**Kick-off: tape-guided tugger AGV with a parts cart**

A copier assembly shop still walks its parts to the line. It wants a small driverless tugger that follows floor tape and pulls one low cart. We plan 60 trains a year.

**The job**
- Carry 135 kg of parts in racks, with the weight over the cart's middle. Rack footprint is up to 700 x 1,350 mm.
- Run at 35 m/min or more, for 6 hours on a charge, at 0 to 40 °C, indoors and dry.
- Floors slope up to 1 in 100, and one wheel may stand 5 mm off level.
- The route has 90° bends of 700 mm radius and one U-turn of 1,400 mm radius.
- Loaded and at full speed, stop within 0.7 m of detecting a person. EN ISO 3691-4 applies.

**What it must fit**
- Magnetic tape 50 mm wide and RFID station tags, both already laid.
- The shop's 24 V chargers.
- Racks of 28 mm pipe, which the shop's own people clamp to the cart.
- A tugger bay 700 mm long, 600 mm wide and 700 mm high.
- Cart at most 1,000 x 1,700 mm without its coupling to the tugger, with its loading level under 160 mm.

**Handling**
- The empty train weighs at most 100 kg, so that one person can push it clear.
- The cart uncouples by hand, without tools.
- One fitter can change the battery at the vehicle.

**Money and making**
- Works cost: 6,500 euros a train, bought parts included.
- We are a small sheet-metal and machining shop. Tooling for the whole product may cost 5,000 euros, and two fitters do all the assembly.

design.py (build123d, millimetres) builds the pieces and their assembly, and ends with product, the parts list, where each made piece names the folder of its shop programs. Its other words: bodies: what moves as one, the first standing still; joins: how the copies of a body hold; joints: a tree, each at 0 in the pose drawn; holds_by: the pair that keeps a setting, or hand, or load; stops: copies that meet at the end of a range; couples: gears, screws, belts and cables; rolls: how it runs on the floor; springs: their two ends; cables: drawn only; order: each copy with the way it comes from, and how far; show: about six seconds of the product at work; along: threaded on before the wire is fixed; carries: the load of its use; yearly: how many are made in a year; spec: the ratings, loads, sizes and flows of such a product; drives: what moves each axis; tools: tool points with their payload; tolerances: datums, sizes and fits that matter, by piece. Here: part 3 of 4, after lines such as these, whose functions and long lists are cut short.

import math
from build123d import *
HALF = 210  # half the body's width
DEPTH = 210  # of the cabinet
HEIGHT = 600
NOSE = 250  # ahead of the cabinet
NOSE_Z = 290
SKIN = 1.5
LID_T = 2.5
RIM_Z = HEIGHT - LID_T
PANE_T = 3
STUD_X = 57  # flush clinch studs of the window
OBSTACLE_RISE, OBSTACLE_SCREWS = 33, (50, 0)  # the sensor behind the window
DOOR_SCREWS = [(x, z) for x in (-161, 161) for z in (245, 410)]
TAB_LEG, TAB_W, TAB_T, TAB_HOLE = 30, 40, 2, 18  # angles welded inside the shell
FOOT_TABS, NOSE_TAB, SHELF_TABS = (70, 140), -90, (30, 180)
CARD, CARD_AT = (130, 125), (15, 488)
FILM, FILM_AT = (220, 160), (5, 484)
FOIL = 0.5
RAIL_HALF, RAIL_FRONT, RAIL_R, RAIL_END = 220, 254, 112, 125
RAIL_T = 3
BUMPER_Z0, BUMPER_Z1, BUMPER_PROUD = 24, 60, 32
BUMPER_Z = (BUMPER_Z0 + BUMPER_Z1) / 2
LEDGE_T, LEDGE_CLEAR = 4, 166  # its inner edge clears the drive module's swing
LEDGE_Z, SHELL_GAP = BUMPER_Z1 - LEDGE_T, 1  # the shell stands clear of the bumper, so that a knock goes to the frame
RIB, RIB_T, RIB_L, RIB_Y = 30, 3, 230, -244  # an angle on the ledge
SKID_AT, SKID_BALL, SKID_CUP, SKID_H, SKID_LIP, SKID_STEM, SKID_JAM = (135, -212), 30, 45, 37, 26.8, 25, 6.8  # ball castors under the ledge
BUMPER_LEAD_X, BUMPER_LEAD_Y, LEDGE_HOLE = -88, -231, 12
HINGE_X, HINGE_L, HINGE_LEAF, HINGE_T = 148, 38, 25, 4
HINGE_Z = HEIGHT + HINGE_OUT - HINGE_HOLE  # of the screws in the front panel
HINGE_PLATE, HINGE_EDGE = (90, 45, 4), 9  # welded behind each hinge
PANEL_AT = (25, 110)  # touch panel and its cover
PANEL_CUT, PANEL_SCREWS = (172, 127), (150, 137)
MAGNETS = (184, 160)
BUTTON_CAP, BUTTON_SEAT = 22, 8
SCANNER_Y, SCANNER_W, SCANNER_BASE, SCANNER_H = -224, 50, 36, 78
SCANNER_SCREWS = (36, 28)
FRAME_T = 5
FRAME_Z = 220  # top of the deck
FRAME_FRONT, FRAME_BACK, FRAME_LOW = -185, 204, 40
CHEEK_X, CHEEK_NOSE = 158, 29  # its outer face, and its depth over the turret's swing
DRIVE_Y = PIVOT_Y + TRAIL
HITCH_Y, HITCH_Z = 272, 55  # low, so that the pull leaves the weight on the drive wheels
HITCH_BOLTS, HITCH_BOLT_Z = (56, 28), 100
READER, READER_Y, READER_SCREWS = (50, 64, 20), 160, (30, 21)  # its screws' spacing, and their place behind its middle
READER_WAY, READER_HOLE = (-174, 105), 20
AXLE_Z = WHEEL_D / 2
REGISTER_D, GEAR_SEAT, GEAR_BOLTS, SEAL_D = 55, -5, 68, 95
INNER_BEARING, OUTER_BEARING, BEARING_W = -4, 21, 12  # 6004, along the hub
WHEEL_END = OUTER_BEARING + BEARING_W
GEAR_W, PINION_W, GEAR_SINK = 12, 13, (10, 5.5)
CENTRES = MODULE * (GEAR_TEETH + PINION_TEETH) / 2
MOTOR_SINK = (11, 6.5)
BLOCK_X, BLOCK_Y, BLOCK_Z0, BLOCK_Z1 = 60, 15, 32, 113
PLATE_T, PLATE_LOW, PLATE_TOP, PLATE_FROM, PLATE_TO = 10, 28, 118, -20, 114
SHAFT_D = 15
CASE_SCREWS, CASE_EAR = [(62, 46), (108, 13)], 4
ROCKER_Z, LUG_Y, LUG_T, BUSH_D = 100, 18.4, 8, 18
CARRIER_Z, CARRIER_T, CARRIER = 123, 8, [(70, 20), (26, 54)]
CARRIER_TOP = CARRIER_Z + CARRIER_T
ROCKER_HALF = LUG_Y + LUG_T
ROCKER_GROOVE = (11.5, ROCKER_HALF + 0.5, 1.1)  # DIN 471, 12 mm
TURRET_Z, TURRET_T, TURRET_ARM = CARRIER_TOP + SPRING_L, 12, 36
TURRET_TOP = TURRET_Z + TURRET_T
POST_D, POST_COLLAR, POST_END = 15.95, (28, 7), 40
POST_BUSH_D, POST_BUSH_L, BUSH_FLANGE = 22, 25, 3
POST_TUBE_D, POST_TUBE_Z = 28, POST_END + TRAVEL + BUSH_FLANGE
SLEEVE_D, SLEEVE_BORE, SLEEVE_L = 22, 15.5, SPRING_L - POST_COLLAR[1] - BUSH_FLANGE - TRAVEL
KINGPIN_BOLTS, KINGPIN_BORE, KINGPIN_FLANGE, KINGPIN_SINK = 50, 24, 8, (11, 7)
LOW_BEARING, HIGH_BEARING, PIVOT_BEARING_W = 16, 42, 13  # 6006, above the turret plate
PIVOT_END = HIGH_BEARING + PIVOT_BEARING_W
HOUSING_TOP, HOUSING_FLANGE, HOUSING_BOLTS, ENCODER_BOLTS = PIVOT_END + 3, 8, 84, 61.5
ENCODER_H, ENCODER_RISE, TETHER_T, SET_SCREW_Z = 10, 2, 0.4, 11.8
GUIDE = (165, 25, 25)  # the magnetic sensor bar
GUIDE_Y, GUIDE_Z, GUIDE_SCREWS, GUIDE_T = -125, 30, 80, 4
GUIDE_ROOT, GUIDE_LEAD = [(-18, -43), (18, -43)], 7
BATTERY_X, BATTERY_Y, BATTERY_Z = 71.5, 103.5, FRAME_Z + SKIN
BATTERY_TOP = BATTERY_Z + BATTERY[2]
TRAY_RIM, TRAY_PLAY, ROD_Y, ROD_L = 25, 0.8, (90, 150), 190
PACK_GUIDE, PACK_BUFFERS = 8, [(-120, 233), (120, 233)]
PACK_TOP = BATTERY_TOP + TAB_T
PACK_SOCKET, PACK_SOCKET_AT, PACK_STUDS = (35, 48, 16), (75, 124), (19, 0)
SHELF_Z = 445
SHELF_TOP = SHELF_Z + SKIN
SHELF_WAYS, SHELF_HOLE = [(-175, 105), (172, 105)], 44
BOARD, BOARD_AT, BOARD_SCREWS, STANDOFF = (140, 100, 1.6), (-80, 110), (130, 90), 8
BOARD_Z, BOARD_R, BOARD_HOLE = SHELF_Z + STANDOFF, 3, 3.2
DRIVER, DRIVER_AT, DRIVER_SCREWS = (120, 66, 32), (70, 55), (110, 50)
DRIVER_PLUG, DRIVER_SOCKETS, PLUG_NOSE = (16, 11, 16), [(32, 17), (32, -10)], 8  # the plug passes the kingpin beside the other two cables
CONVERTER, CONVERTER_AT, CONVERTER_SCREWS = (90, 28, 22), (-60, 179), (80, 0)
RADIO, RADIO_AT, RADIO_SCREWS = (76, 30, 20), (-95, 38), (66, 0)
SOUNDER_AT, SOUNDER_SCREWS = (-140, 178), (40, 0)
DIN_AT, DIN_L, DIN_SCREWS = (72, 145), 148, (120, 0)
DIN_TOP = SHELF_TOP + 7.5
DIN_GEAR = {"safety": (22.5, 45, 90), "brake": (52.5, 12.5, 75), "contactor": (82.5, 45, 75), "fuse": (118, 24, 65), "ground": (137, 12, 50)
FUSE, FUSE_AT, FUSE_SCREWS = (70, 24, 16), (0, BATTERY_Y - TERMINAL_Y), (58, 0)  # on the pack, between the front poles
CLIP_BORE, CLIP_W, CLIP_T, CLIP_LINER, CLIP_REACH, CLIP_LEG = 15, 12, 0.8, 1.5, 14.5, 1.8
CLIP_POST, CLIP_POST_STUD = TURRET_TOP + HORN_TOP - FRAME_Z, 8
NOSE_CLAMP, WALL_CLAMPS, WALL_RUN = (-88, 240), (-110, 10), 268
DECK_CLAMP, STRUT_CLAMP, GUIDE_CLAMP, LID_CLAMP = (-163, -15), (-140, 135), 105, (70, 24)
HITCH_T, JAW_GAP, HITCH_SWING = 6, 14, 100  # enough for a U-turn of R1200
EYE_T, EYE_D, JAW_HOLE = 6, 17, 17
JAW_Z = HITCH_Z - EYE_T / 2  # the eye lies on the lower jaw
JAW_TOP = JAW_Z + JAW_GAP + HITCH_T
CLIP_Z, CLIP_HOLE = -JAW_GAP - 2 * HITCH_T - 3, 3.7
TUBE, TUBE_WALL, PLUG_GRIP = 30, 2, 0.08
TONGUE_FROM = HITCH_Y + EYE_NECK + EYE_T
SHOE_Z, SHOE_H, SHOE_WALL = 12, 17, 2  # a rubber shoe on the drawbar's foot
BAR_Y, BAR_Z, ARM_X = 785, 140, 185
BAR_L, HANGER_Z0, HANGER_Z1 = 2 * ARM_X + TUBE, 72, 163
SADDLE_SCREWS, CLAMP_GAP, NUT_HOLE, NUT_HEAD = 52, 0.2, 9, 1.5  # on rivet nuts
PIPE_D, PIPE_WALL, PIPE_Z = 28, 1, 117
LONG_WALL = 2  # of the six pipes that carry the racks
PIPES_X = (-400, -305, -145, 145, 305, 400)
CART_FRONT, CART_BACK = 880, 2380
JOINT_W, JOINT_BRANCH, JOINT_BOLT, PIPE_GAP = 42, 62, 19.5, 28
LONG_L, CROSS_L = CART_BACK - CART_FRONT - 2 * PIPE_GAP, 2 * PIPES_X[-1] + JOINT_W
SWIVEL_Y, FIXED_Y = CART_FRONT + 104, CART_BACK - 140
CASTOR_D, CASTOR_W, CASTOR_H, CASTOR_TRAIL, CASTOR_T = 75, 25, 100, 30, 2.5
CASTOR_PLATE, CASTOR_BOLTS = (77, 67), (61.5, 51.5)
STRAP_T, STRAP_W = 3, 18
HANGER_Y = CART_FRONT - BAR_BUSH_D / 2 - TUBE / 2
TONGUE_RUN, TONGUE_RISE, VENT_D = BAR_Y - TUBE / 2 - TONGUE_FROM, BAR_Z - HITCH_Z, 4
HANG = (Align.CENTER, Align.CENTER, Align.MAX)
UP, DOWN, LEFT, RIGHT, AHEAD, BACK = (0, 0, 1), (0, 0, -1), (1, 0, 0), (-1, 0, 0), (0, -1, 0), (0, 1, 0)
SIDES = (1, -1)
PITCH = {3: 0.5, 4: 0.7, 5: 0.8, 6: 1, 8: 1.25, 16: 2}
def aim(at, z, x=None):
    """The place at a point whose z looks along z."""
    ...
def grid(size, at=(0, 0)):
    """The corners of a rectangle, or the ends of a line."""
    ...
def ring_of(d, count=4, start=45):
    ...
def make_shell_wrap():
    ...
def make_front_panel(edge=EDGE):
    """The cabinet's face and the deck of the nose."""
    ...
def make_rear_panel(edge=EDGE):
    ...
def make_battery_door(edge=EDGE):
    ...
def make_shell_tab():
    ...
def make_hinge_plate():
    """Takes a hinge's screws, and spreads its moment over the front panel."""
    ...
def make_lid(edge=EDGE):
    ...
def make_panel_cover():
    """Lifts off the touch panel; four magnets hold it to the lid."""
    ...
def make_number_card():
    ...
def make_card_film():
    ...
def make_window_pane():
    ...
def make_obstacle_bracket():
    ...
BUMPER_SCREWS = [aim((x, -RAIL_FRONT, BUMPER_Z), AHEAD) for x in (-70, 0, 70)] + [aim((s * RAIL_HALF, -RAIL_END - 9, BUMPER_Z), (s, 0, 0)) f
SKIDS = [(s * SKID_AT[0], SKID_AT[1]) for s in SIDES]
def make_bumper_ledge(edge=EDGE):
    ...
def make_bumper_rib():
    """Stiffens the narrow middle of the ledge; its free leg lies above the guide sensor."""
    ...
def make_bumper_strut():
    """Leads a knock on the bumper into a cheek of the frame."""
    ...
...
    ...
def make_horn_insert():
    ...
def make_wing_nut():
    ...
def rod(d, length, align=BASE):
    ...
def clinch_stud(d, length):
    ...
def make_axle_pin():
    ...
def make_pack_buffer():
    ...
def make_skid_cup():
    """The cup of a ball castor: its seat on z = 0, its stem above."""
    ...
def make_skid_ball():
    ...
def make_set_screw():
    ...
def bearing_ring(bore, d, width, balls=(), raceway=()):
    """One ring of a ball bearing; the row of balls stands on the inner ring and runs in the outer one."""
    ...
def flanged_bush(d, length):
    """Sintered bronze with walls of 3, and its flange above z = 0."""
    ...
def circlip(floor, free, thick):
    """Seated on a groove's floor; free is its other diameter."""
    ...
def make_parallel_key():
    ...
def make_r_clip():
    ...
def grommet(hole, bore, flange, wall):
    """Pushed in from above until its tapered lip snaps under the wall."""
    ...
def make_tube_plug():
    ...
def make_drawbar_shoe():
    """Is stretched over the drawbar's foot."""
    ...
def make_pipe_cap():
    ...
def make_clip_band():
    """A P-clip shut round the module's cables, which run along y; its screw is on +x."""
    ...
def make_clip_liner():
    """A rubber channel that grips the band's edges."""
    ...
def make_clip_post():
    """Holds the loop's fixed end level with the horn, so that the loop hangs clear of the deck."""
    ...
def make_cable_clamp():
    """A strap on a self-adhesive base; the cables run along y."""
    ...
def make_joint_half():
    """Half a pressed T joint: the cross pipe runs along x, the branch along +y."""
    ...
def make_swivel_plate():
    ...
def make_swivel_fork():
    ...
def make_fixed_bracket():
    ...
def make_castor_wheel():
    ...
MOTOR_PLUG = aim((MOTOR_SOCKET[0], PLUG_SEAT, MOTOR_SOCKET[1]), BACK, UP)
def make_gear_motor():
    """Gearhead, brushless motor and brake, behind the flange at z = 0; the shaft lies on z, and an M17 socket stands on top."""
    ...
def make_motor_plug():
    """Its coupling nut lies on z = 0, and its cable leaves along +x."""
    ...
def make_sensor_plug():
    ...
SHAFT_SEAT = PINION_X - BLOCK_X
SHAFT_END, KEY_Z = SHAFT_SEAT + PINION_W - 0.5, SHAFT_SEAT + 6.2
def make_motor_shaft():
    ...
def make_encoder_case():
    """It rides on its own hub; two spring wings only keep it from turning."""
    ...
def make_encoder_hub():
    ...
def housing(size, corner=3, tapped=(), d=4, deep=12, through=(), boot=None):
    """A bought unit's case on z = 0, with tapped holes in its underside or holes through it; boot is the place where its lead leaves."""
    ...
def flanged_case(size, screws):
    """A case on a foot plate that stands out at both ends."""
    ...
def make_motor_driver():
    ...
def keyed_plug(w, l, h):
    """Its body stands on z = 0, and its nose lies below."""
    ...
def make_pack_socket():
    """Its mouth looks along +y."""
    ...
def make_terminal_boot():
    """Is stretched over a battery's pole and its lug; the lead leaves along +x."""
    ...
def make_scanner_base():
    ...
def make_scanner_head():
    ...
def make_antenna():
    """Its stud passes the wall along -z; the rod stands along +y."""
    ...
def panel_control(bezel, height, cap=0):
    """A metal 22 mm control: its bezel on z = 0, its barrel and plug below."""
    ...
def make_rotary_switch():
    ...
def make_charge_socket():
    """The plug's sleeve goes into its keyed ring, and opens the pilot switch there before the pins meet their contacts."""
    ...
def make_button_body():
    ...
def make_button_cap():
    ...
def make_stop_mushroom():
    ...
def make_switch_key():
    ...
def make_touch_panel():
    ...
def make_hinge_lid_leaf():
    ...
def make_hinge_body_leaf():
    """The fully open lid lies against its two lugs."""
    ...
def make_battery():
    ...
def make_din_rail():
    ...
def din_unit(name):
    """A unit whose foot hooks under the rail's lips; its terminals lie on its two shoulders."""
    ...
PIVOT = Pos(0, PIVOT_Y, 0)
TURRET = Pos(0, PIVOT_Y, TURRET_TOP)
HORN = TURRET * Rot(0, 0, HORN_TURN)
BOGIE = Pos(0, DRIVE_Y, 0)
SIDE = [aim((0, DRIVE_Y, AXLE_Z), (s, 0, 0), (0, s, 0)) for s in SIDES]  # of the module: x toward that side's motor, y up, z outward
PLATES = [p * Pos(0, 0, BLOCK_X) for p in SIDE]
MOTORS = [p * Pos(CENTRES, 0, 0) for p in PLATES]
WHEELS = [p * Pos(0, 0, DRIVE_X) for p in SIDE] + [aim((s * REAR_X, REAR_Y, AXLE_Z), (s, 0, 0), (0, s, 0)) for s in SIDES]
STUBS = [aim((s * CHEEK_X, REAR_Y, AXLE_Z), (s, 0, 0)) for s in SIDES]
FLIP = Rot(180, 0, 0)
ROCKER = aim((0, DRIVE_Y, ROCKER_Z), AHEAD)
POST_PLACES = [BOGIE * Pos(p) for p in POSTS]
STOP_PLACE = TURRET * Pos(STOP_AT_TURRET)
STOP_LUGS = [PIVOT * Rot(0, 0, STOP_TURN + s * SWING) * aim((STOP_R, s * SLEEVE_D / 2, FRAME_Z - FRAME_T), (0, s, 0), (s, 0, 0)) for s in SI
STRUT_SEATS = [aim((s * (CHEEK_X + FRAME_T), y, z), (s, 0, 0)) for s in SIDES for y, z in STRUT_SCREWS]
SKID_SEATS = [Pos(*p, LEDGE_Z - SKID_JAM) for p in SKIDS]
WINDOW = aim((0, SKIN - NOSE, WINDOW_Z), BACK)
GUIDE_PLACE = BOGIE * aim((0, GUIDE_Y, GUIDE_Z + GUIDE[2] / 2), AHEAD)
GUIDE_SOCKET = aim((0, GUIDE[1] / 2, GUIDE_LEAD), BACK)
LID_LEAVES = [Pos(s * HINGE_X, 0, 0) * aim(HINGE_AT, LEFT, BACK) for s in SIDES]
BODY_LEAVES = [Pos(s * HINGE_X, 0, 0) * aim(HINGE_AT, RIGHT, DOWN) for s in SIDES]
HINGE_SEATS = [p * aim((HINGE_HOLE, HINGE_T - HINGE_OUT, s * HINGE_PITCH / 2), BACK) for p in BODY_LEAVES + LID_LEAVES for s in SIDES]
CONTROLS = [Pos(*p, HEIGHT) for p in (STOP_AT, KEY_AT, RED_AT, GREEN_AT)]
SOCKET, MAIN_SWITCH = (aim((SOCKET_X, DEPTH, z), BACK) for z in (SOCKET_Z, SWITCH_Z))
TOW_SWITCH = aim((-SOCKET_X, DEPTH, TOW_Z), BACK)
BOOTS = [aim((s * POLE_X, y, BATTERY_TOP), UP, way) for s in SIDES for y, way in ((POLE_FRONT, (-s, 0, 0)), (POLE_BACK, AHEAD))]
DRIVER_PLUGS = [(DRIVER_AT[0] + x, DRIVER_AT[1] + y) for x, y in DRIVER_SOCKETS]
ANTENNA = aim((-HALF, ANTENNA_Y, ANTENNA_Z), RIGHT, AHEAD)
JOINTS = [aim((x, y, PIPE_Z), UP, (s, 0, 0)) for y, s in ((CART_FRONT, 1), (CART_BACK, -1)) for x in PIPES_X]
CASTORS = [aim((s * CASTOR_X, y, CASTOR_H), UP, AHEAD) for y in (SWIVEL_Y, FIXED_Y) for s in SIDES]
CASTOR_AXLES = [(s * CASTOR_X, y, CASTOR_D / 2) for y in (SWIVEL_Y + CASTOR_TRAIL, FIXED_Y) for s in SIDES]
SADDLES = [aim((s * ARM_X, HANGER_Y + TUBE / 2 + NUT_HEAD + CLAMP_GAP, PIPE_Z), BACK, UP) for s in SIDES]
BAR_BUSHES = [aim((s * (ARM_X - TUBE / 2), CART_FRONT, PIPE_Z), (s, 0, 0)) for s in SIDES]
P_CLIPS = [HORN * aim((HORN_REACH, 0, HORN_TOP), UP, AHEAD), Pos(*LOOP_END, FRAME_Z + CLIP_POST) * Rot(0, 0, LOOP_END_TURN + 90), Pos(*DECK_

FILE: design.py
CLAMPS = [aim((NOSE_CLAMP[0], SKIN - NOSE, NOSE_CLAMP[1]), BACK), *[aim((SKIN - HALF, y, WALL_RUN), LEFT, UP) for y in WALL_CLAMPS], aim((-CHEEK_X - FRAME_T, *STRUT_CLAMP), RIGHT), Pos(*DECK_CLAMP, FRAME_Z),
          aim((-CHEEK_X, READER_WAY[1], FRAME_Z - 25), RIGHT), BOGIE * aim((0, GUIDE_Y, GUIDE_CLAMP), AHEAD), *[aim((s * LID_CLAMP[0], LID_CLAMP[1], RIM_Z), DOWN, BACK) for s in SIDES]]
STRAP_Z = PIPE_Z + PIPE_D / 2

if __name__ == "__main__":
    hub, tyre, gear, pinion = make_wheel_hub(), make_tyre(), make_wheel_gear(), make_pinion()
    cheek, tab, plate, gear_case, lug = make_frame_cheek(), make_shell_tab(), make_motor_plate(), make_gear_case(), make_carrier_lug()
    post, post_tube, stop_lug, sleeve, spring = make_guide_post(), make_post_tube(), make_stop_lug(), make_buffer_sleeve(), make_suspension_spring()
    strut, skid_cup, skid_ball, pack_guide, pack_buffer, boot = make_bumper_strut(), make_skid_cup(), make_skid_ball(), make_pack_guide(), make_pack_buffer(), make_terminal_boot()
    bearing_spacer, axle_spacer, axle_washer, stub = make_bearing_spacer(), make_axle_spacer(), make_axle_washer(), make_stub_axle()
    jaw, arm, hanger, saddle = make_hitch_jaw(), make_drawbar_arm(), make_drawbar_hanger(), make_pipe_saddle()
    long_pipe, edge_pipe, bar_bush = make_long_pipe(), make_edge_pipe(), make_drawbar_bush()
    castor_plate, strap, castor_spacer = make_castor_plate(), make_castor_strap(), make_castor_spacer()
    castor_rivet, rivet_nut = blind_rivet(STRAP_T + LONG_WALL), make_rivet_nut()
    motor, shaft, key, battery = make_gear_motor(), make_motor_shaft(), make_parallel_key(), make_battery()
    motor_plug, driver_plug = make_motor_plug(), keyed_plug(*DRIVER_PLUG)
    joint_half, pipe_cap, tube_plug = make_joint_half(), make_pipe_cap(), make_tube_plug()
    clip_band, clip_liner, cable_clamp = make_clip_band(), make_clip_liner(), make_cable_clamp()
    swivel_plate, swivel_fork, fixed_bracket, castor_wheel = make_swivel_plate(), make_swivel_fork(), make_fixed_bracket(), make_castor_wheel()
    lid_leaf, body_leaf, hinge_plate, stud, wing_nut = make_hinge_lid_leaf(), make_hinge_body_leaf(), make_hinge_plate(), clinch_stud(4, 12), make_wing_nut()
    wheel_inner, wheel_outer, wheel_clip = bearing_ring(20, 27, BEARING_W), bearing_ring(27.5, 42, BEARING_W), circlip(44.5, 37, 1.75)
    pivot_inner, pivot_outer = bearing_ring(30, 38, PIVOT_BEARING_W, balls=(42.5, 7.1)), bearing_ring(38.5, 55, PIVOT_BEARING_W, raceway=(42.5, 7.2))
    post_bush, rocker_bush, shelf_grommet = flanged_bush(POST_BUSH_D, POST_BUSH_L), flanged_bush(BUSH_D, 12), grommet(SHELF_HOLE, SHELF_HOLE - 6, SHELF_HOLE + 6, SKIN)
    clinch_4, clinch_5, standoff, magnet, tie_rod = clinch_nut(4), clinch_nut(5), tube(4.2, 3, STANDOFF), rod(6, 3), rod(6, ROD_L, HANG)
    lock_4, lock_8, lock_16, nut_6, panel_nut = nut(4, 7, 3.2, 5), nut(8, 13, 6.8, 9.2), nut(16, 24, 14.8, 19.6), nut(6, 10, 5.2), nut(22, 25, 3)
    lock_3, lock_5, nut_8, weld_nut, long_stud = nut(3, 5.5, 2.4, 4), nut(5, 8, 4.7, 6.2), nut(8, 13, SKID_JAM), nut(6, 11, 5), clinch_stud(3, 25)
    cap = {size: screw("ISO4762", *size) for size in ((4, 35), (5, 10), (5, 16), (6, 12), (6, 16), (6, 25), (8, 25), (8, 30))}
    button = {size: screw("ISO7380", *size) for size in ((3, 6), (3, 8), (4, 8), (4, 12), (4, 16), (5, 8), (5, 10), (5, 12), (5, 16), (8, 16), (8, 25), (8, 50))}
    sunk, pinion_washer, wave_washer = screw("ISO10642", 4, 10), tube(20, 5.3, 1.2), tube(12, 6.4, 0.5)
    button_body, button_cap, edge_cap = make_button_body(), make_button_cap(), make_edge_cap()

    assembly = Compound(children=[
        Pos() * make_frame_deck(),  # Frame deck-1
        *[aim((x, 0, 0), LEFT) * cheek for x in (CHEEK_X - FRAME_T, -CHEEK_X)],  # Frame cheek
        Pos() * make_frame_wall(),  # Frame wall-1
        *[p * stop_lug for p in STOP_LUGS],  # Stop lug
        *[Pos(0, 0, FRAME_Z + z) * turn * pack_guide for z, turn in ((0, Pos()), (PACK_GUIDE, Rot(0, 180, 0)))],  # Pack guide
        Pos() * make_shell_wrap(),  # Shell wrap-1
        Pos() * make_front_panel(),  # Front panel-1
        Pos() * make_rear_panel(),  # Rear panel-1
        *[aim((s * (HALF - SKIN), y, z), way, (-s, 0, 0)) * tab for z, way, rows in ((FRAME_Z, UP, FOOT_TABS), (SHELF_Z, DOWN, SHELF_TABS), (FRAME_Z, UP, [NOSE_TAB])) for s in SIDES for y in rows],  # Shell tab
        *[Pos(*p, FRAME_Z + TAB_T) * button[5, 8] for p in SHELL_SCREWS],  # Shell screw, thread lock
        *[Pos(*p, FRAME_Z + TAB_T) * clinch_5 for p in NOSE_SCREWS],  # Nose nut
        *[aim((*p, FRAME_Z - FRAME_T), DOWN) * button[5, 10] for p in NOSE_SCREWS],  # Nose screw, thread lock
        Pos(0, 0, LEDGE_Z) * make_bumper_ledge(),  # Bumper ledge-1
        aim((-RIB_L / 2, RIB_Y, BUMPER_Z1 + RIB), LEFT, DOWN) * make_bumper_rib(),  # Bumper rib-1
        Pos(BUMPER_LEAD_X, BUMPER_LEAD_Y, BUMPER_Z1) * grommet(LEDGE_HOLE, LEDGE_HOLE - 4, LEDGE_HOLE + 5, LEDGE_T),  # Ledge grommet-1
        *[aim((x, 0, 0), LEFT) * strut for x in (CHEEK_X, -CHEEK_X - FRAME_T)],  # Bumper strut
        *[p * cap[8, 25] for p in STRUT_SEATS],  # Strut screw
        *[p * Pos(0, 0, -2 * FRAME_T) * FLIP * lock_8 for p in STRUT_SEATS],  # Strut nut
        *[p * skid_cup for p in SKID_SEATS],  # Ball castor cup
        *[p * skid_ball for p in SKID_SEATS],  # Ball castor ball
        *[p * nut_8 for p in SKID_SEATS],  # Ball castor jam nut
        *[Pos(*p, BUMPER_Z1) * lock_8 for p in SKIDS],  # Ball castor nut
        Pos() * make_bumper_rail(),  # Bumper rail-1
        Pos() * make_safety_edge(),  # Bumper safety edge-1
        *[aim((s * RAIL_HALF, -RAIL_END, BUMPER_Z), BACK, (s, 0, 0)) * edge_cap for s in SIDES],  # Bumper end cap
        *[p * Pos(0, 0, -RAIL_T) * FLIP * button[5, 10] for p in BUMPER_SCREWS],  # Bumper screw, thread lock
        aim((0, DEPTH + SKIN, 0), AHEAD) * make_battery_door(),  # Battery door-1
        *[aim((x, DEPTH - SKIN, z), AHEAD) * clinch_5 for x, z in DOOR_SCREWS],  # Door nut
        *[aim((x, DEPTH + SKIN, z), BACK) * button[5, 8] for x, z in DOOR_SCREWS],  # Door screw, nylon patch
        *[aim((x, DEPTH, z), BACK) * pack_buffer for x, z in PACK_BUFFERS],  # Pack buffer
        aim((FILM_AT[0], 0, FILM_AT[1]), AHEAD) * make_card_film(),  # Card film-1
        aim((CARD_AT[0], -FOIL, CARD_AT[1]), AHEAD) * make_number_card(),  # Number card-1
        WINDOW * make_window_pane(),  # Nose window-1
        *[WINDOW * Pos(s * STUD_X, 0, -SKIN) * stud for s in SIDES],  # Window stud
        WINDOW * Pos(0, 0, PANE_T) * make_obstacle_bracket(),  # Obstacle bracket-1
        *[WINDOW * Pos(s * STUD_X, 0, PANE_T + SKIN) * lock_4 for s in SIDES],  # Window nut
        WINDOW * Pos(0, 0, PANE_T + OBSTACLE_RISE) * FLIP * housing((75, 38, 32), tapped=grid(OBSTACLE_SCREWS), boot=aim((-25, 19, 16), BACK)),  # Obstacle sensor-1
        *[WINDOW * Pos(*p, PANE_T + OBSTACLE_RISE + SKIN) * button[4, 12] for p in grid(OBSTACLE_SCREWS)],  # Obstacle screw, nylon patch
        Pos(0, SCANNER_Y, NOSE_Z) * make_scanner_base(),  # Scanner base-1
        Pos(0, SCANNER_Y, NOSE_Z + SCANNER_BASE) * make_scanner_head(),  # Scanner head-1
        *[aim((*p, NOSE_Z - SKIN), DOWN) * button[3, 6] for p in grid(SCANNER_SCREWS, (0, SCANNER_Y))],  # Scanner screw, thread lock
        ANTENNA * make_antenna(),  # Antenna-1
        ANTENNA * Pos(0, 0, -SKIN) * FLIP * nut(12, 15, 3),  # Antenna nut-1
        SOCKET * make_charge_socket(),  # Charge socket-1
        MAIN_SWITCH * make_rotary_switch(),  # Main switch-1
        TOW_SWITCH * button_body,  # Brake release switch-1
        TOW_SWITCH * Pos(0, 0, BUTTON_SEAT) * button_cap,  # Brake release button-1
        *[p * Pos(0, 0, -SKIN) * FLIP * panel_nut for p in (SOCKET, MAIN_SWITCH, TOW_SWITCH)],  # Rear panel nut
        # lid
        Pos(0, 0, RIM_Z) * make_lid(),  # Lid-1
        *[p * body_leaf for p in BODY_LEAVES],  # Hinge body leaf
        *[p * lid_leaf for p in LID_LEAVES],  # Hinge lid leaf
        *[p * sunk for p in HINGE_SEATS],  # Hinge screw, thread lock
        *[aim((s * HINGE_X, SKIN + HINGE_PLATE[2], HINGE_Z), AHEAD) * hinge_plate for s in SIDES],  # Hinge plate
        *[p * Pos(0, 0, -HINGE_T - LID_T) * FLIP * clinch_4 for p in HINGE_SEATS[4:]],  # Hinge nut
        Pos(*PANEL_AT, HEIGHT) * make_touch_panel(),  # Touch panel-1
        *[aim((*p, RIM_Z), DOWN) * button[3, 8] for p in grid(PANEL_SCREWS, PANEL_AT)],  # Panel screw, nylon patch
        Pos(*PANEL_AT, HEIGHT) * make_panel_cover(),  # Panel cover-1
        *[Pos(*p, HEIGHT) * magnet for p in grid(MAGNETS, PANEL_AT)],  # Cover magnet
        CONTROLS[0] * panel_control(27, 6, 16),  # Emergency stop body-1
        CONTROLS[0] * Pos(0, 0, 3) * make_stop_mushroom(),  # Emergency stop button-1
        CONTROLS[1] * panel_control(25, 4, 14),  # Key switch-1
        CONTROLS[1] * Pos(0, 0, 1) * make_switch_key(),  # Switch key-1
        CONTROLS[2] * button_body,  # Red button body-1
        CONTROLS[3] * button_body,  # Green button body-1
        CONTROLS[2] * Pos(0, 0, BUTTON_SEAT) * button_cap,  # Red button-1

        CONTROLS[3] * Pos(0, 0, BUTTON_SEAT) * button_cap,  # Green button-1
        *[p * Pos(0, 0, -LID_T) * FLIP * panel_nut for p in CONTROLS],  # Control nut
        # batteries and electrics
        Pos(0, 0, FRAME_Z) * make_battery_tray(),  # Battery tray-1
        *[Pos(0, y, BATTERY_Z) * weld_nut for y in ROD_Y],  # Tray weld nut
        *[Pos(0, y, BATTERY_Z + ROD_L) * tie_rod for y in ROD_Y],  # Tie rod
        *[Pos(0, y, BATTERY_Z + 5) * nut_6 for y in ROD_Y],  # Tray nut
        *[aim((s * BATTERY_X, BATTERY_Y, BATTERY_Z), UP, (s, 0, 0)) * battery for s in SIDES],  # Battery
        *[p * boot for p in BOOTS],  # Terminal boot
        Pos(0, 0, BATTERY_TOP) * make_battery_clamp(),  # Battery clamp-1
        *[Pos(0, y, PACK_TOP) * wave_washer for y in ROD_Y],  # Clamp washer
        *[Pos(0, y, PACK_TOP + 0.5) * wing_nut for y in ROD_Y],  # Clamp nut
        Pos(*FUSE_AT, PACK_TOP) * flanged_case(FUSE, FUSE_SCREWS),  # Battery fuse-1
        *[Pos(*p, BATTERY_TOP) * stud for p in FUSE_STUDS],  # Fuse stud
        *[Pos(*p, PACK_TOP + 3) * lock_4 for p in FUSE_STUDS],  # Fuse nut
        Pos(*PACK_SOCKET_AT, PACK_TOP) * make_pack_socket(),  # Pack socket-1
        *[Pos(*p, BATTERY_TOP) * long_stud for p in SOCKET_STUDS],  # Socket stud
        *[Pos(*p, PACK_TOP + PACK_SOCKET[2]) * lock_3 for p in SOCKET_STUDS],  # Socket nut
        Pos(*PACK_SOCKET_AT, PACK_TOP) * aim((0, PACK_SOCKET[1] / 2, PACK_SOCKET[2] / 2), BACK) * keyed_plug(PACK_SOCKET[0], PACK_SOCKET[2], 33),  # Pack plug-1
        Pos(0, 0, SHELF_Z) * make_electrics_shelf(),  # Electrics shelf-1
        *[aim((*p, SHELF_Z - TAB_T), DOWN) * clinch_5 for p in SHELF_SCREWS],  # Shelf nut
        *[Pos(*p, SHELF_TOP) * button[5, 8] for p in SHELF_SCREWS],  # Shelf screw, thread lock
        *[Pos(*p, SHELF_TOP) * shelf_grommet for p in SHELF_WAYS],  # Shelf grommet
        Pos(*READER_WAY, FRAME_Z) * grommet(READER_HOLE, READER_HOLE - 4, READER_HOLE + 5, FRAME_T),  # Deck grommet-1
        *[Pos(*p, SHELF_Z) * standoff for p in grid(BOARD_SCREWS, BOARD_AT)],  # Board standoff
        Pos(*BOARD_AT, BOARD_Z) * make_control_board(),  # Control board-1
        *[Pos(*p, BOARD_Z + BOARD[2]) * button[3, 6] for p in grid(BOARD_SCREWS, BOARD_AT)],  # Board screw, nylon patch
        Pos(*DRIVER_AT, SHELF_TOP) * make_motor_driver(),  # Motor driver-1
        *[Pos(*p, SHELF_TOP + DRIVER[2]) * driver_plug for p in DRIVER_PLUGS],  # Driver plug
        Pos(*RADIO_AT, SHELF_TOP) * flanged_case(RADIO, RADIO_SCREWS),  # Radio modem-1
        Pos(*SOUNDER_AT, SHELF_TOP) * flanged_case((50, 28, 18), SOUNDER_SCREWS),  # Sounder-1
        Pos(*CONVERTER_AT, SHELF_TOP) * flanged_case(CONVERTER, CONVERTER_SCREWS),  # Converter-1
        Pos(*DIN_AT, SHELF_TOP) * make_din_rail(),  # DIN rail-1
        *[aim((*p, SHELF_Z), DOWN) * clinch_4 for p in GEAR_SCREWS],  # Electrics nut
        *[Pos(*p, SHELF_TOP + (3 if k < len(GEAR_SCREWS) - 2 else 1)) * button[4, 8] for k, p in enumerate(GEAR_SCREWS)],  # Electrics screw, nylon patch
        Pos(DIN_GEAR["safety"][0], DIN_AT[1], DIN_TOP) * din_unit("safety"),  # Safety relay-1
        Pos(DIN_GEAR["brake"][0], DIN_AT[1], DIN_TOP) * din_unit("brake"),  # Brake relay-1
        Pos(DIN_GEAR["contactor"][0], DIN_AT[1], DIN_TOP) * din_unit("contactor"),  # Contactor-1
        Pos(DIN_GEAR["fuse"][0], DIN_AT[1], DIN_TOP) * din_unit("fuse"),  # Fuse block-1
        Pos(DIN_GEAR["ground"][0], DIN_AT[1], DIN_TOP) * din_unit("ground"),  # Terminal block-1
        *[p * clip_band for p in P_CLIPS],  # P-clip band
        *[p * clip_liner for p in P_CLIPS],  # P-clip liner
        aim((*CLIP_SCREW, FRAME_Z - FRAME_T), DOWN) * button[5, 16],  # Clip screw-1
        aim((*CLIP_SCREW, FRAME_Z + CLIP_LEG), UP, BACK) * lock_5,  # Clip nut-1
        Pos(*CLIP_POST_AT, FRAME_Z) * make_clip_post(),  # Clip post, thread lock-1
        *[p * Pos(CLIP_REACH, 0, CLIP_LEG) * cap[5, 10] for p in P_CLIPS[:2]],  # Loop screw, nylon patch
        *[p * cable_clamp for p in CLAMPS],  # Cable clamp
        Pos(0, READER_Y, FRAME_LOW + FRAME_T) * housing(READER, tapped=TAG_SCREWS),  # RFID reader-1
        *[aim((x, READER_Y + y, FRAME_LOW), DOWN) * button[4, 16] for x, y in TAG_SCREWS],  # Reader screw, nylon patch
        # pivot
        TURRET * make_pivot_housing(),  # Pivot housing-1
        *[Pos(*p, FRAME_Z) * cap[6, 12] for p in HOUSING_SCREWS],  # Housing screw, thread lock
        *[TURRET * Pos(0, 0, z) * pivot_outer for z in (LOW_BEARING, HIGH_BEARING)],  # Pivot bearing outer ring
        *[TURRET * Pos(0, 0, z) * pivot_inner for z in (LOW_BEARING, HIGH_BEARING)],  # Pivot bearing inner ring
        TURRET * Pos(0, 0, LOW_BEARING + PIVOT_BEARING_W) * make_pivot_spacer(),  # Pivot spacer-1
        TURRET * Pos(0, 0, LOW_BEARING - 2.1) * circlip(58, 49, 2),  # Housing circlip-1
        TURRET * make_kingpin(),  # Kingpin-1
        TURRET * Pos(0, 0, PIVOT_END + 0.15) * circlip(28.6, 35.6, 1.5),  # Kingpin circlip-1
        TURRET * Pos(0, 0, HOUSING_TOP) * make_encoder_case(),  # Pivot encoder-1
        TURRET * Pos(0, 0, HOUSING_TOP) * make_encoder_hub(),  # Pivot encoder hub-1
        TURRET * aim((18, 0, HOUSING_TOP + SET_SCREW_Z), LEFT) * make_set_screw(),  # Encoder set screw, thread lock-1
        *[TURRET * Pos(*p, HOUSING_TOP + TETHER_T) * button[3, 6] for p in ring_of(ENCODER_BOLTS, 2, 90)],  # Encoder screw, thread lock
        HORN * make_cable_horn(),  # Cable horn-1
        P_CLIPS[0] * Pos(CLIP_REACH, 0) * make_horn_insert(),  # Horn insert-1
        STOP_PLACE * make_stop_pin(),  # Stop pin-1
        STOP_PLACE * sleeve,  # Stop buffer-1
        STOP_PLACE * Pos(0, 0, STOP_SEAT) * cap[8, 30],  # Stop screw, thread lock-1
        # suspension
        PIVOT * Pos(0, 0, TURRET_Z) * make_turret_plate(),  # Turret plate-1
        *[PIVOT * aim((*p, TURRET_Z + KINGPIN_SINK[1]), DOWN) * cap[6, 12] for p in ring_of(KINGPIN_BOLTS)],  # Kingpin screw, thread lock
        *[p * Pos(0, 0, POST_END) * post for p in POST_PLACES],  # Guide post
        *[p * Pos(0, 0, TURRET_TOP) * button[8, 25] for p in POST_PLACES],  # Post screw, thread lock
        *[p * Pos(0, 0, POST_END + POST_SHANK - SLEEVE_L) * sleeve for p in POST_PLACES],  # Bump buffer
        *[p * Pos(0, 0, POST_END) * FLIP * axle_washer for p in POST_PLACES],  # Rebound washer
        *[p * Pos(0, 0, POST_END - 3) * FLIP * button[8, 16] for p in POST_PLACES],  # Rebound screw, thread lock
        *[p * Pos(0, 0, CARRIER_TOP) * spring for p in POST_PLACES],  # Suspension spring
        *[p * Pos(0, 0, POST_TUBE_Z) * post_tube for p in POST_PLACES],  # Post tube
        *[p * end * post_bush for end in (Pos(0, 0, CARRIER_TOP), Pos(0, 0, POST_TUBE_Z) * FLIP) for p in POST_PLACES],  # Post bush
        BOGIE * Pos(0, 0, CARRIER_Z) * make_carrier_plate(),  # Carrier plate-1
        *[ROCKER * Pos(0, 0, z) * lug for z in (LUG_Y, -ROCKER_HALF)],  # Carrier lug
        ROCKER * make_rocker_pin(),  # Rocker pin-1
        ROCKER * Pos(0, 0, ROCKER_GROOVE[1] + 0.05) * circlip(11.5, 15, 1),  # Rocker circlip-1
        BOGIE * make_guide_bracket(),  # Guide bracket-1
        *[BOGIE * Pos(*p, CARRIER_TOP + GUIDE_T) * button[5, 12] for p in GUIDE_ROOT],  # Guide bracket screw, thread lock
        GUIDE_PLACE * housing(GUIDE, through=grid((GUIDE_SCREWS, 0)), boot=GUIDE_SOCKET),  # Guide sensor-1
        GUIDE_PLACE * GUIDE_SOCKET * Pos(0, 0, 1) * make_sensor_plug(),  # Guide sensor plug-1
        *[GUIDE_PLACE * Pos(*p, -GUIDE_T) * FLIP * clinch_4 for p in grid((GUIDE_SCREWS, 0))],  # Guide sensor nut
        *[GUIDE_PLACE * Pos(*p, GUIDE[2]) * cap[4, 35] for p in grid((GUIDE_SCREWS, 0))],  # Guide sensor screw, nylon patch
        # drive
        BOGIE * Pos(0, 0, AXLE_Z) * make_axle_block(),  # Axle block-1
        *[aim((0, DRIVE_Y - s * BLOCK_Y, ROCKER_Z), (0, -s, 0)) * rocker_bush for s in SIDES],  # Rocker bush
        SIDE[0] * make_drive_axle(),  # Drive axle-1
        aim((0, DRIVE_Y - BLOCK_Y, AXLE_Z), BACK) * make_axle_pin(),  # Axle pin-1
        *[p * plate for p in PLATES],  # Motor plate
        *[p * Pos(*q, PLATE_T) * cap[8, 25] for p in PLATES for q in BLOCK_SCREWS],  # Plate screw, thread lock
        *[p * motor for p in MOTORS],  # Gear motor
        *[p * MOTOR_PLUG * motor_plug for p in MOTORS],  # Motor plug
        *[p * Pos(*q, PLATE_T - MOTOR_SINK[1]) * cap[6, 16] for p in PLATES for q in MOTOR_SCREWS],  # Motor screw, thread lock
        *[p * shaft for p in MOTORS],  # Motor shaft
        *[p * aim((SHAFT_D / 2 - 3, 0, KEY_Z), LEFT, UP) * key for p in MOTORS],  # Pinion key
        *[p * Pos(0, 0, SHAFT_SEAT) * pinion for p in MOTORS],  # Pinion
        *[p * Pos(0, 0, SHAFT_SEAT + PINION_W) * pinion_washer for p in MOTORS],  # Pinion washer
        *[p * Pos(0, 0, SHAFT_SEAT + PINION_W + 1.2) * button[5, 10] for p in MOTORS],  # Pinion screw, thread lock
        *[p * gear_case for p in PLATES],  # Gear case
        *[p * Pos(*q, PLATE_T + CASE_EAR) * button[4, 12] for p in PLATES for q in CASE_SCREWS],  # Case screw, thread lock
        *[p * Pos(0, 0, PLATE_T) * axle_spacer for p in PLATES],  # Axle spacer
        *[p * Pos(0, 0, GEAR_SEAT - GEAR_W) * gear for p in WHEELS[:2]],  # Wheel gear
        *[p * Pos(*q, GEAR_SEAT - GEAR_W + GEAR_SINK[1]) * FLIP * cap[5, 16] for p in WHEELS[:2] for q in ring_of(GEAR_BOLTS)],  # Gear screw, thread lock
        # wheels: two driven, two free
        *[p * hub for p in WHEELS],  # Wheel hub
        *[p * tyre for p in WHEELS],  # Tyre
        *[p * Pos(0, 0, z) * wheel_outer for p in WHEELS for z in (INNER_BEARING, OUTER_BEARING)],  # Wheel bearing outer ring
        *[p * Pos(0, 0, z) * wheel_inner for p in WHEELS for z in (INNER_BEARING, OUTER_BEARING)],  # Wheel bearing inner ring
        *[p * Pos(0, 0, INNER_BEARING + BEARING_W) * bearing_spacer for p in WHEELS],  # Bearing spacer
        *[p * Pos(0, 0, INNER_BEARING - 1.8) * wheel_clip for p in WHEELS],  # Wheel circlip
        *[p * Pos(0, 0, WHEEL_END) * axle_washer for p in WHEELS],  # Axle washer
        *[p * Pos(0, 0, WHEEL_END + 3) * button[8, 16] for p in WHEELS],  # Axle screw, thread lock
        *[p * stub for p in STUBS],  # Stub axle
        *[p * Pos(0, 0, -FRAME_T) * FLIP * lock_16 for p in STUBS],  # Stub nut
        # hitch and drawbar
        aim((0, FRAME_BACK + HITCH_T, 0), AHEAD) * make_hitch_plate(),  # Hitch plate-1
        *[Pos(0, HITCH_Y, z - HITCH_T) * jaw for z in (JAW_TOP, JAW_Z)],  # Hitch jaw
        *[aim((x, FRAME_BACK + HITCH_T, z), BACK) * cap[8, 25] for x, z in grid(HITCH_BOLTS, (0, HITCH_BOLT_Z))],  # Hitch screw
        *[aim((x, FRAME_BACK - FRAME_T, z), AHEAD) * lock_8 for x, z in grid(HITCH_BOLTS, (0, HITCH_BOLT_Z))],  # Hitch nut
        Pos(0, HITCH_Y, JAW_TOP) * make_hitch_pin(),  # Hitch pin-1
        Pos(0, HITCH_Y, JAW_TOP + CLIP_Z) * make_r_clip(),  # Hitch clip-1
        Pos(0, HITCH_Y, JAW_Z) * make_drawbar_eye(),  # Drawbar eye-1
        aim((0, TONGUE_FROM, HITCH_Z), AHEAD) * make_drawbar_end(),  # Drawbar end-1
        Pos(0, TONGUE_FROM - EYE_T / 2, SHOE_Z) * make_drawbar_shoe(),  # Drawbar shoe-1
        aim((0, TONGUE_FROM, HITCH_Z), (0, TONGUE_RUN, TONGUE_RISE), LEFT) * make_drawbar_tongue(),  # Drawbar tongue-1
        aim((-BAR_L / 2, BAR_Y, BAR_Z), LEFT) * make_drawbar_crossbar(),  # Drawbar crossbar-1
        *[aim((s * ARM_X, BAR_Y + TUBE / 2, BAR_Z), BACK) * arm for s in SIDES],  # Drawbar arm
        *[Pos(s * ARM_X, HANGER_Y, HANGER_Z0) * hanger for s in SIDES],  # Drawbar hanger
        *[aim((s * BAR_L / 2, BAR_Y, BAR_Z), (s, 0, 0)) * tube_plug for s in SIDES],  # Crossbar plug
        *[aim((s * ARM_X, HANGER_Y, z), way) * tube_plug for z, way in ((HANGER_Z1, UP), (HANGER_Z0, DOWN)) for s in SIDES],  # Hanger plug
        *[p * saddle for p in SADDLES],  # Pipe saddle
        *[p * Pos(*q, -NUT_HEAD - CLAMP_GAP) * rivet_nut for p in SADDLES for q in grid((SADDLE_SCREWS, 0))],  # Saddle rivet nut
        *[p * Pos(*q, TAB_T) * cap[6, 16] for p in SADDLES for q in grid((SADDLE_SCREWS, 0))],  # Saddle screw, thread lock
        *[p * bar_bush for p in BAR_BUSHES],  # Drawbar bush
        # cart
        *[aim((x, CART_FRONT + PIPE_GAP, PIPE_Z), BACK) * long_pipe for x in PIPES_X[1:-1]],  # Long pipe
        *[aim((x, CART_FRONT + PIPE_GAP, PIPE_Z), BACK) * edge_pipe for x in (PIPES_X[0], PIPES_X[-1])],  # Edge pipe
        aim((-CROSS_L / 2, CART_FRONT, PIPE_Z), LEFT) * make_front_pipe(),  # Front pipe-1
        aim((-CROSS_L / 2, CART_BACK, PIPE_Z), LEFT) * make_cross_pipe(),  # Cross pipe-1
        *[aim((s * CROSS_L / 2, y, PIPE_Z), (s, 0, 0)) * pipe_cap for s in SIDES for y in (CART_FRONT, CART_BACK)],  # Pipe cap
        *[p * turn * joint_half for turn in (Rot(0, 0, 0), Rot(0, 180, 0)) for p in JOINTS],  # Pipe joint half
        *[p * Pos(0, JOINT_BOLT, 8) * cap[6, 25] for p in JOINTS],  # Joint screw, thread lock
        *[p * Pos(0, JOINT_BOLT, -8) * FLIP * nut_6 for p in JOINTS],  # Joint nut
        *[Pos(p.position) * castor_plate for p in CASTORS],  # Castor plate
        *[Pos(p.position.X, p.position.Y + s * CASTOR_BOLTS[0] / 2, STRAP_Z) * strap for p in CASTORS for s in SIDES],  # Castor strap
        *[p * Pos(*q, STRAP_T) * castor_spacer for p in CASTORS for q in grid(CASTOR_BOLTS)],  # Castor spacer
        *[p * Pos(*q, STRAP_Z + STRAP_T - CASTOR_H) * button[8, 50] for p in CASTORS for q in grid(CASTOR_BOLTS)],  # Castor screw
        *[p * Pos(*q, -CASTOR_T) * FLIP * lock_8 for p in CASTORS for q in grid(CASTOR_BOLTS)],  # Castor nut
        *[aim((s * PIPES_X[-1], y, CASTOR_H), DOWN) * castor_rivet for y in (SWIVEL_Y, FIXED_Y) for s in SIDES],  # Castor rivet
        *[p * swivel_plate for p in CASTORS[:2]],  # Swivel castor plate
        *[p * swivel_fork for p in CASTORS[:2]],  # Swivel castor fork
        *[aim(p, LEFT) * castor_wheel for p in CASTOR_AXLES[:2]],  # Swivel castor wheel
        *[p * fixed_bracket for p in CASTORS[2:]],  # Fixed castor bracket
        *[aim(p, LEFT) * castor_wheel for p in CASTOR_AXLES[2:]],  # Fixed castor wheel
    ])

# ---- The product
CREAM, IVORY, WHITE = "#e4dab6 paint", "#e6dfbe paint", "#f0eee2 paint"
RED, BLACK, GREY = "red rubber", "black rubber", "grey rubber"
DC01, S235, C45, ALU = "steel DC01", "mild steel S235", "steel C45", "aluminium 6061-T6"
MADE = {
    "Frame deck": (S235, "dark grey paint"), "Frame cheek": (S235, "dark grey paint"), "Frame wall": (S235, "dark grey paint"), "Shell wrap": (DC01, CREAM), "Front panel": (DC01, CREAM), "Rear panel": (DC01, CREAM),
    "Shell tab": (DC01, CREAM), "Bumper ledge": (S235, CREAM), "Bumper rail": (S235, CREAM), "Battery door": (DC01, CREAM), "Lid": (S235, CREAM),
    "Card film": ("PET", "#d8cfa8 plastic"), "Number card": ("PET", "#ecebee plastic"), "Nose window": ("acrylic", "#0c0c0e plastic"), "Obstacle bracket": (DC01, "zinc steel"),
    "Panel cover": ("PA12", "#2f7be0 plastic"), "Battery tray": (DC01, "black paint"), "Battery clamp": ("galvanised steel DX51D", "zinc steel"), "Electrics shelf": ("galvanised steel DX51D", "zinc steel"),
    "Control board": ("FR4", "green plastic"), "Pivot housing": (C45, "blackened steel"), "Pivot spacer": (C45, "blackened steel"), "Kingpin": (C45, "blackened steel"),
    "Stop pin": (C45, "blackened steel"), "Stop buffer": ("TPU", "#d9a21b plastic"), "Bump buffer": ("TPU", "#d9a21b plastic"), "Turret plate": (ALU, "aluminium"),
    "Guide post": (C45, "blackened steel"), "Suspension spring": ("spring steel", "blackened steel"), "Carrier plate": (S235, "zinc steel"), "Carrier lug": (S235, "zinc steel"),
    "Rocker pin": (C45, "blackened steel"), "Guide bracket": ("aluminium 5052-H32", "aluminium"), "Axle block": (ALU, "aluminium"), "Drive axle": (C45, "blackened steel"),
    "Motor plate": (ALU, "aluminium"), "Pinion": ("case-hardening steel 16MnCr5", "blackened steel"), "Wheel gear": ("case-hardening steel 16MnCr5", "blackened steel"),
    "Gear case": ("PA12", "black plastic"), "Axle spacer": (C45, "blackened steel"), "Wheel hub": (ALU, "#96989a paint"), "Tyre": ("rubber NR", "#3a3b3c rubber"),
    "Bearing spacer": (C45, "blackened steel"), "Axle washer": (C45, "zinc steel"), "Stub axle": (C45, "blackened steel"), "Hitch plate": (S235, "zinc steel"),
    "Hitch jaw": (S235, "zinc steel"), "Hitch pin": (C45, "zinc steel"), "Drawbar eye": (S235, WHITE), "Drawbar tongue": (S235, WHITE), "Drawbar crossbar": (S235, WHITE),
    "Drawbar arm": (S235, WHITE), "Drawbar hanger": (S235, WHITE), "Pipe saddle": (DC01, "black paint"), "Long pipe": ("structural steel S355", IVORY), "Cross pipe": (S235, IVORY),
    "Castor plate": (S235, "#2b2420 paint"), "Castor strap": (S235, "zinc steel"), "Castor spacer": (S235, "zinc steel"), "Edge pipe": ("structural steel S355", IVORY), "Hinge plate": (S235, CREAM),
    "Front pipe": (S235, IVORY), "Drawbar end": (S235, WHITE), "Drawbar bush": ("acetal (POM)", "black plastic"),
    "Bumper rib": (S235, CREAM), "Bumper strut": (S235, CREAM), "Stop lug": (S235, "dark grey paint"), "Pack guide": (S235, "dark grey paint"),
    "Post tube": (S235, "zinc steel"), "Rebound washer": (C45, "zinc steel"), "Cable horn": ("PA12", "black plastic"),
}
STANDARD = {
    "ISO4026 M3x4": ["Encoder set screw, thread lock"], "ISO4762 M4x35": ["Guide sensor screw, nylon patch"], "ISO4762 M5x10": ["Loop screw, nylon patch"], "ISO4762 M5x16": ["Gear screw, thread lock"],
    "ISO4762 M6x12": ["Kingpin screw, thread lock", "Housing screw, thread lock"], "ISO4762 M6x16": ["Motor screw, thread lock", "Saddle screw, thread lock"], "ISO4762 M6x25": ["Joint screw, thread lock"],
    "ISO4762 M8x25": ["Plate screw, thread lock", "Hitch screw", "Strut screw"], "ISO4762 M8x30": ["Stop screw, thread lock"],
    "ISO7380 M3x6": ["Scanner screw, thread lock", "Board screw, nylon patch", "Encoder screw, thread lock"], "ISO7380 M3x8": ["Panel screw, nylon patch"],
    "ISO7380 M4x8": ["Electrics screw, nylon patch"], "ISO7380 M4x12": ["Obstacle screw, nylon patch", "Case screw, thread lock"], "ISO7380 M4x16": ["Reader screw, nylon patch"],
    "ISO7380 M5x8": ["Shell screw, thread lock", "Shelf screw, thread lock", "Door screw, nylon patch"], "ISO7380 M5x16": ["Clip screw"], "ISO7040 M5": ["Clip nut"],
    "ISO7380 M5x10": ["Nose screw, thread lock", "Bumper screw, thread lock", "Pinion screw, thread lock"], "ISO7380 M5x12": ["Guide bracket screw, thread lock"],
    "ISO7380 M8x16": ["Rebound screw, thread lock"], "ISO7380 M8x25": ["Post screw, thread lock"], "ISO7380 M8x50": ["Castor screw"], "ISO10642 M4x10": ["Hinge screw, thread lock"],
    "ISO10511 M3": ["Socket nut"], "ISO10511 M4": ["Window nut", "Fuse nut"], "ISO7040 M8": ["Strut nut", "Ball castor nut", "Hitch nut", "Castor nut"], "ISO7040 M16": ["Stub nut"],
    "ISO4032 M6": ["Tray nut", "Joint nut"], "ISO4032 M8": ["Ball castor jam nut"], "DIN315 M6": ["Clamp nut"], "DIN137 M6": ["Clamp washer"], f"ROD M6x{ROD_L}": ["Tie rod"], "ISO2338 6x30": ["Axle pin"],
    "CLINCH M4": ["Hinge nut", "Electrics nut", "Guide sensor nut"], "CLINCH M5": ["Door nut", "Shelf nut", "Nose nut"], "STANDOFF M3x8": ["Board standoff"], "MAGNET 6x3": ["Cover magnet"],
    "STUD M3x25": ["Socket stud"], "STUD M4x12": ["Fuse stud"], "FOOT 20x7": ["Pack buffer"], "INSERT M5x10": ["Horn insert"],
    "BEARING 6004": ["Wheel bearing inner ring", "Wheel bearing outer ring"],
}


def thread(male, d, start, end, pitch=None):
    return {"male": male, "d": d, "pitch": pitch or PITCH[d], "from": list(start), "to": list(end)}


def tapped(d, points, z0, z1):
    return [thread(False, d, (*p, z0), (*p, z1)) for p in points]


def unit(name, material, finish, grams, threads=None, **more):
    return {"bought": name, "material": material, "finish": finish, "grams": grams, **({"threads": threads} if threads else {}), **more}


GEAR_MOTOR = "brushless gear motor 24 V 100 W, 5.2 N m at 167 rpm behind its 18:1 gearhead, 80 mm flange, Hall encoder, spring brake 3.6 N m at the output, M17 socket"
MOTOR_DRIVER = "two-channel brushless motor driver 24 V, 2 x 15 A peak, separate logic supply 24 V 3 W, safe torque off, speed monitor with outputs for slow and standstill, RS-485, two keyed 10-way motor sockets"
BALL_CASTOR = "ball castor with stem 30, M8 x 25, nylon ball, 35 kg"
SCANNER = "laser scanner 270 deg, 5 m, three fields with an output each, 80 ms, outputs off on a fault, 9 to 28 V 2 W"
ENCODER = "hollow-shaft absolute encoder, bore 28, with spring tether, RS-485, 24 V"
HINGE = "corner torque hinge 38 x 25, 1.5 N m, stop at 100 deg"
E_STOP = "emergency stop button 22 mm, 28 mm head, twist release, 2 NC, with plug"
KEY_SWITCH = "key switch 22 mm, 2 positions, 10 A, with plug"
PUSH = "panel push button 22 mm, %s, momentary, %s, with plug"
SWIVEL = "light swivel castor for pipe carts, rubber wheel 75 x 25 on a ball bearing, 100 high, 60 kg"
FIXED = "light rigid castor for pipe carts, rubber wheel 75 x 25 on a ball bearing, 100 high, 60 kg"
P_CLIP = "P-clip 15 mm, band 12 wide, rubber-lined steel, M5"
SAFETY_EDGE = "pressure-sensitive safety edge 36 x 32, 8k2, on a bent carrier, with end caps"
BEARING_6006 = "ball bearing 6006-2RS, 30 x 55 x 13"
BARREL = [thread(True, 22, (0, 0, 0), (0, 0, -14), 1)]
RING_NUT = [thread(False, 22, (0, 0, 0), (0, 0, 3), 1)]
BOUGHT = {
    "Bumper safety edge": unit(SAFETY_EDGE, "rubber EPDM", "#2a2a2d rubber", 620, [thread(False, 5, p.position, (p * Pos(0, 0, 9)).position) for p in BUMPER_SCREWS]),
    "Bumper end cap": unit(SAFETY_EDGE, "PA6", "#151517 plastic", 5),
    "Window stud": {"bought": "STUD M4x12", "finish": CREAM},  # its flush head is coated with the shell, its thread is masked
    "Axle screw, thread lock": {"bought": "ISO7380 M8x16", "finish": "zinc steel"},
    "Ball castor cup": unit(BALL_CASTOR, "zinc steel", "zinc steel", 195.6, [thread(True, 8, (0, 0, 0), (0, 0, SKID_STEM))]),
    "Ball castor ball": unit(BALL_CASTOR, "PA6", "white nylon", 16.1),
    "Obstacle sensor": unit("infrared obstacle sensor, far and near output, each adjustable from 0.1 to 3 m and on while its range is clear, 24 V 1.5 W", "ABS", "black plastic", 170, tapped(4, grid(OBSTACLE_SCREWS), 0, 12)),
    "Scanner base": unit(SCANNER, "aluminium", "#1f5c8a paint", 100, tapped(3, grid(SCANNER_SCREWS), 0, 6)),
    "Scanner head": unit(SCANNER, "PC", "#0e0e10 plastic", 50),
    "Antenna": unit("rod antenna 2.4 GHz, M12 stud", "ASA", "#d6caa4 plastic", 45, [thread(True, 12, (0, 0, 0), (0, 0, -10), 1)]),
    "Antenna nut": unit("lock nut M12 x 1", "brass", "nickel", 2, [thread(False, 12, (0, 0, 0), (0, 0, 3), 1)]),
    "Charge socket": unit("keyed panel socket 22 mm, 2 poles, 15 A, with a pilot switch (1 NC) that the plug opens", "zinc alloy", "nickel", 30, BARREL),
    "Main switch": unit("battery master switch 22 mm, 2 positions, 50 A", "PA6", "#9c2a22 plastic", 60, BARREL),
    "Brake release switch": unit(PUSH % ("black", "1 NO + 1 NC"), "stainless steel 304", "chrome", 40, BARREL),
    "Brake release button": unit(PUSH % ("black", "1 NO + 1 NC"), "PC", "black plastic", 2),
    "Rear panel nut": unit("lock nut M22 x 1", "brass", "nickel", 5, RING_NUT),
    "Control nut": unit("lock nut M22 x 1", "brass", "nickel", 5, RING_NUT),
    "Hinge body leaf": unit(HINGE, "zinc die-cast", "#8b8d88 paint", 24),
    "Hinge lid leaf": unit(HINGE, "zinc die-cast", "chrome", 24),
    "Touch panel": unit("touch panel display 7 inch, RS-485, 24 V 6 W", "ABS", "#25272b plastic", 520, tapped(3, grid(PANEL_SCREWS), 0, 7)),
    "Emergency stop body": unit(E_STOP, "stainless steel 304", "stainless steel", 45, BARREL),
    "Emergency stop button": unit(E_STOP, "aluminium", "#8c1428 paint", 15),
    "Key switch": unit(KEY_SWITCH, "stainless steel 304", "stainless steel", 45, BARREL),
    "Switch key": unit(KEY_SWITCH, "brass", "nickel", 8),
    "Red button body": unit(PUSH % ("red", "1 NC"), "stainless steel 304", "chrome", 40, BARREL),
    "Red button": unit(PUSH % ("red", "1 NC"), "PC", "#9c2a22 plastic", 2),
    "Green button body": unit(PUSH % ("green", "2 NO"), "stainless steel 304", "chrome", 40, BARREL),
    "Green button": unit(PUSH % ("green", "2 NO"), "PC", "#2c6b3a plastic", 2),
    "Battery": unit("sealed lead-acid battery 12 V 33 Ah, 195 x 130 x 170", "ABS", "#33363a plastic", 10500),
    "Battery fuse": unit("bolt-down fuse 40 A, 32 V, in a covered holder", "PA6", "black plastic", 35),
    "Terminal boot": unit("insulating boot for a 16 mm battery pole", "rubber", "black rubber", 4),
    "Pack socket": unit("keyed battery connector 50 A, 2 poles, fixed half", "PC", "#9c2a22 plastic", 40),
    "Pack plug": unit("keyed battery connector 50 A, 2 poles, cable half", "PC", "#9c2a22 plastic", 35),
    "Tray weld nut": unit("hexagon weld nut DIN 929 M6, plain steel", "mild steel", "steel", 3.2, tapped(6, [(0, 0)], 0, 5)),
    "P-clip band": unit(P_CLIP, "zinc steel", "zinc steel", 6.6),
    "P-clip liner": unit(P_CLIP, "rubber", "black rubber", 1.6),

    "Clip post, thread lock": unit("male-female hexagon standoff M5 x 40 + 8, 8 across flats, zinc steel", "steel", "zinc steel", 17,
                                   [thread(True, 5, (0, 0, 0), (0, 0, -CLIP_POST_STUD))] + tapped(5, [(0, 0)], CLIP_POST, CLIP_POST - 10)),
    "Cable clamp": unit("self-adhesive cable clamp 20 x 20, for bundles to 10 mm", "PA6", "black plastic", 1.5),
    "Shelf grommet": unit("snap-in rubber grommet for a 44 mm hole in a 1.5 mm panel", "rubber", "black rubber", 4.5),
    "Deck grommet": unit("snap-in rubber grommet for a 20 mm hole in a 5 mm plate", "rubber", "black rubber", 1.8),
    "Ledge grommet": unit("snap-in rubber grommet for a 12 mm hole in a 4 mm plate", "rubber", "black rubber", 0.9),
    "Motor driver": unit(MOTOR_DRIVER, "aluminium", "black paint", 320),
    "Driver plug": unit("keyed cable plug, 10-way in two rows, 3 mm pitch, 13 A a pin", "PA6", "#d8d8d4 plastic", 5),
    "Radio modem": unit("radio modem 2.4 GHz, RS-485, 24 V 1 W", "aluminium", "aluminium", 60),
    "Sounder": unit("melody sounder 24 V 1 W", "ABS", "black plastic", 30),
    "DIN rail": unit("DIN rail 35 x 7.5, 148 long", "steel", "zinc steel", 49),
    "Converter": unit("DC/DC converter 18 to 36 V in, 24 V 40 W out, chassis mount", "aluminium", "#3c4a66 paint", 130),
    "Safety relay": unit("configurable safety relay 24 V, 20 inputs with 8k2 edge and pulse watchdog, 3 safe outputs with off-delay, 4 signal outputs, DIN clip", "PA6", "#e8c21a plastic", 240),
    "Brake relay": unit("force-guided relay 24 V, 2 NO + 1 NC, 6 A, DIN clip", "PA6", "#e8c21a plastic", 80),
    "Contactor": unit("contactor 24 V DC coil, 40 A, mirror contact, DIN clip", "PA6", "#d8d8d4 plastic", 330),
    "Fuse block": unit("fuse block for four blade fuses, 30 A, 15 A, 3 A and 3 A, DIN clip", "PA6", "#d8d8d4 plastic", 85),
    "Terminal block": unit("terminal block 6 mm2 for 0 V, DIN clip", "PA6", "#2b5fb0 plastic", 35),
    "RFID reader": unit("RFID tag reader, RS-485, 24 V 1 W", "PBT", "#e8c21a plastic", 110, tapped(4, TAG_SCREWS, 0, 12)),
    "Guide sensor": unit("magnetic guide sensor 165 mm, pulse output, 24 V 0.5 W, M8 socket", "ABS", "#1f3f8f plastic", 180, [thread(True, 8, GUIDE_SOCKET.position, (GUIDE_SOCKET * Pos(0, 0, 6)).position, 1)]),
    "Guide sensor plug": unit("keyed cable plug M8, 3 pins", "TPU", "black plastic", 6, [thread(False, 8, (0, 0, 0), (0, 0, 5), 1)]),
    "Pivot encoder": unit(ENCODER, "aluminium", "black paint", 70),
    "Pivot encoder hub": unit(ENCODER, "aluminium", "aluminium", 15, [thread(False, 3, (18, 0, SET_SCREW_Z), (14, 0, SET_SCREW_Z))]),
    "Pivot bearing inner ring": unit(BEARING_6006, "bearing steel 100Cr6", "steel", 42),
    "Pivot bearing outer ring": unit(BEARING_6006, "bearing steel 100Cr6", "steel", 74),
    "Housing circlip": unit("bore circlip DIN 472 55 x 2, groove 58 x 2.15", "spring steel", "blackened steel", 9),
    "Wheel circlip": unit("bore circlip DIN 472 42 x 1.75, groove 44.5 x 1.85", "spring steel", "blackened steel", 5.4),
    "Kingpin circlip": unit("shaft circlip DIN 471 30 x 1.5, groove 28.6 x 1.6", "spring steel", "blackened steel", 3.2),
    "Rocker circlip": unit("retaining ring (circlip) for a 12 mm shaft, DIN 471, 1 thick", "spring steel", "blackened steel", 0.5),
    "Post bush": unit("flanged sintered bush 16 x 22 x 25, flange 28 x 3", "sintered bronze", "bronze", 35),
    "Rocker bush": unit("flanged sintered bush 12 x 18 x 12, flange 24 x 3", "sintered bronze", "bronze", 15),
    "Gear motor": unit(GEAR_MOTOR, "aluminium", "#2e3034 paint", 2200,
                       tapped(6, [(x - CENTRES, y) for x, y in MOTOR_SCREWS], 0, -15) + [thread(True, 17, MOTOR_PLUG.position, (MOTOR_PLUG * Pos(0, 0, 8)).position, 1)]),
    "Motor plug": unit("keyed angled hybrid plug M17, 3 power and 7 signal pins, 20 A", "zinc alloy", "nickel", 60, [thread(False, 17, (0, 0, 0), (0, 0, 8), 1)]),
    "Motor shaft": unit(GEAR_MOTOR, "steel", "steel", 80, tapped(5, [(0, 0)], SHAFT_END, SHAFT_END - 12)),
    "Pinion key": unit("parallel key DIN6885 A 5 x 5 x 12, steel C45", "steel C45", "steel", 2.1),
    "Pinion washer": unit("large washer M5, 20 x 1.2, zinc steel", "steel", "zinc steel", 2.7),
    "Hitch clip": unit("R-clip 3.2 mm, for 12 to 16 mm pin, DIN11024, zinc-plated", "spring steel", "zinc steel", 9),
    **{name: unit("ribbed tube end plug for tube 30 x 30 x 1-2.5", "polyethylene", "#f0eee2 plastic", 5) for name in ("Crossbar plug", "Hanger plug")},
    "Drawbar shoe": unit("push-on rubber end cap for flat bar 30 x 6", "rubber", "black rubber", 3.5),
    "Pipe cap": unit("ribbed tube end plug for tube dia. 28 x 1-2", "polyethylene", "black plastic", 4),
    "Saddle rivet nut": unit("blind rivet nut M6, flat head, sheet 0.5-3, steel", "zinc steel", "zinc steel", 4.3, tapped(6, [(0, 0)], -4, -10.5), set=True),
    "Castor rivet": unit("steel blind rivet 4 x 10, dome, zinc steel, grip 4.5 to 6.5", "mild steel", "zinc steel", 1.5, set=True),
    "Pipe joint half": unit("pipe clamp joint HJ-1, one half, for 28 mm pipe", "steel", "#262322 paint", 55),
    "Swivel castor plate": unit(SWIVEL, "zinc steel", "zinc steel", 153),
    "Swivel castor fork": unit(SWIVEL, "zinc steel", "zinc steel", 194),
    "Swivel castor wheel": unit(SWIVEL, "rubber", "black rubber", 92),
    "Fixed castor bracket": unit(FIXED, "zinc steel", "zinc steel", 203),
    "Fixed castor wheel": unit(FIXED, "rubber", "black rubber", 92),
}
FOLDERS = {"Stop buffer": "buffer_sleeve", "Bump buffer": "buffer_sleeve", "Nose window": "window_pane", "Rebound washer": "axle_washer"}
PIECES = {name: {"folder": FOLDERS.get(name, name.lower().replace(" ", "_")), "material": material, "finish": finish} for name, (material, finish) in MADE.items()}
PIECES |= {name: {"bought": standard} for standard, names in STANDARD.items() for name in names} | BOUGHT


def some(name, *numbers):
    return [f"{name}-{k}" for k in numbers]


def every(name, count, first=1):
    return some(name, *range(first, first + count))


def ones(*names, k=1):
    return [f"{name}-{k}" for name in names]
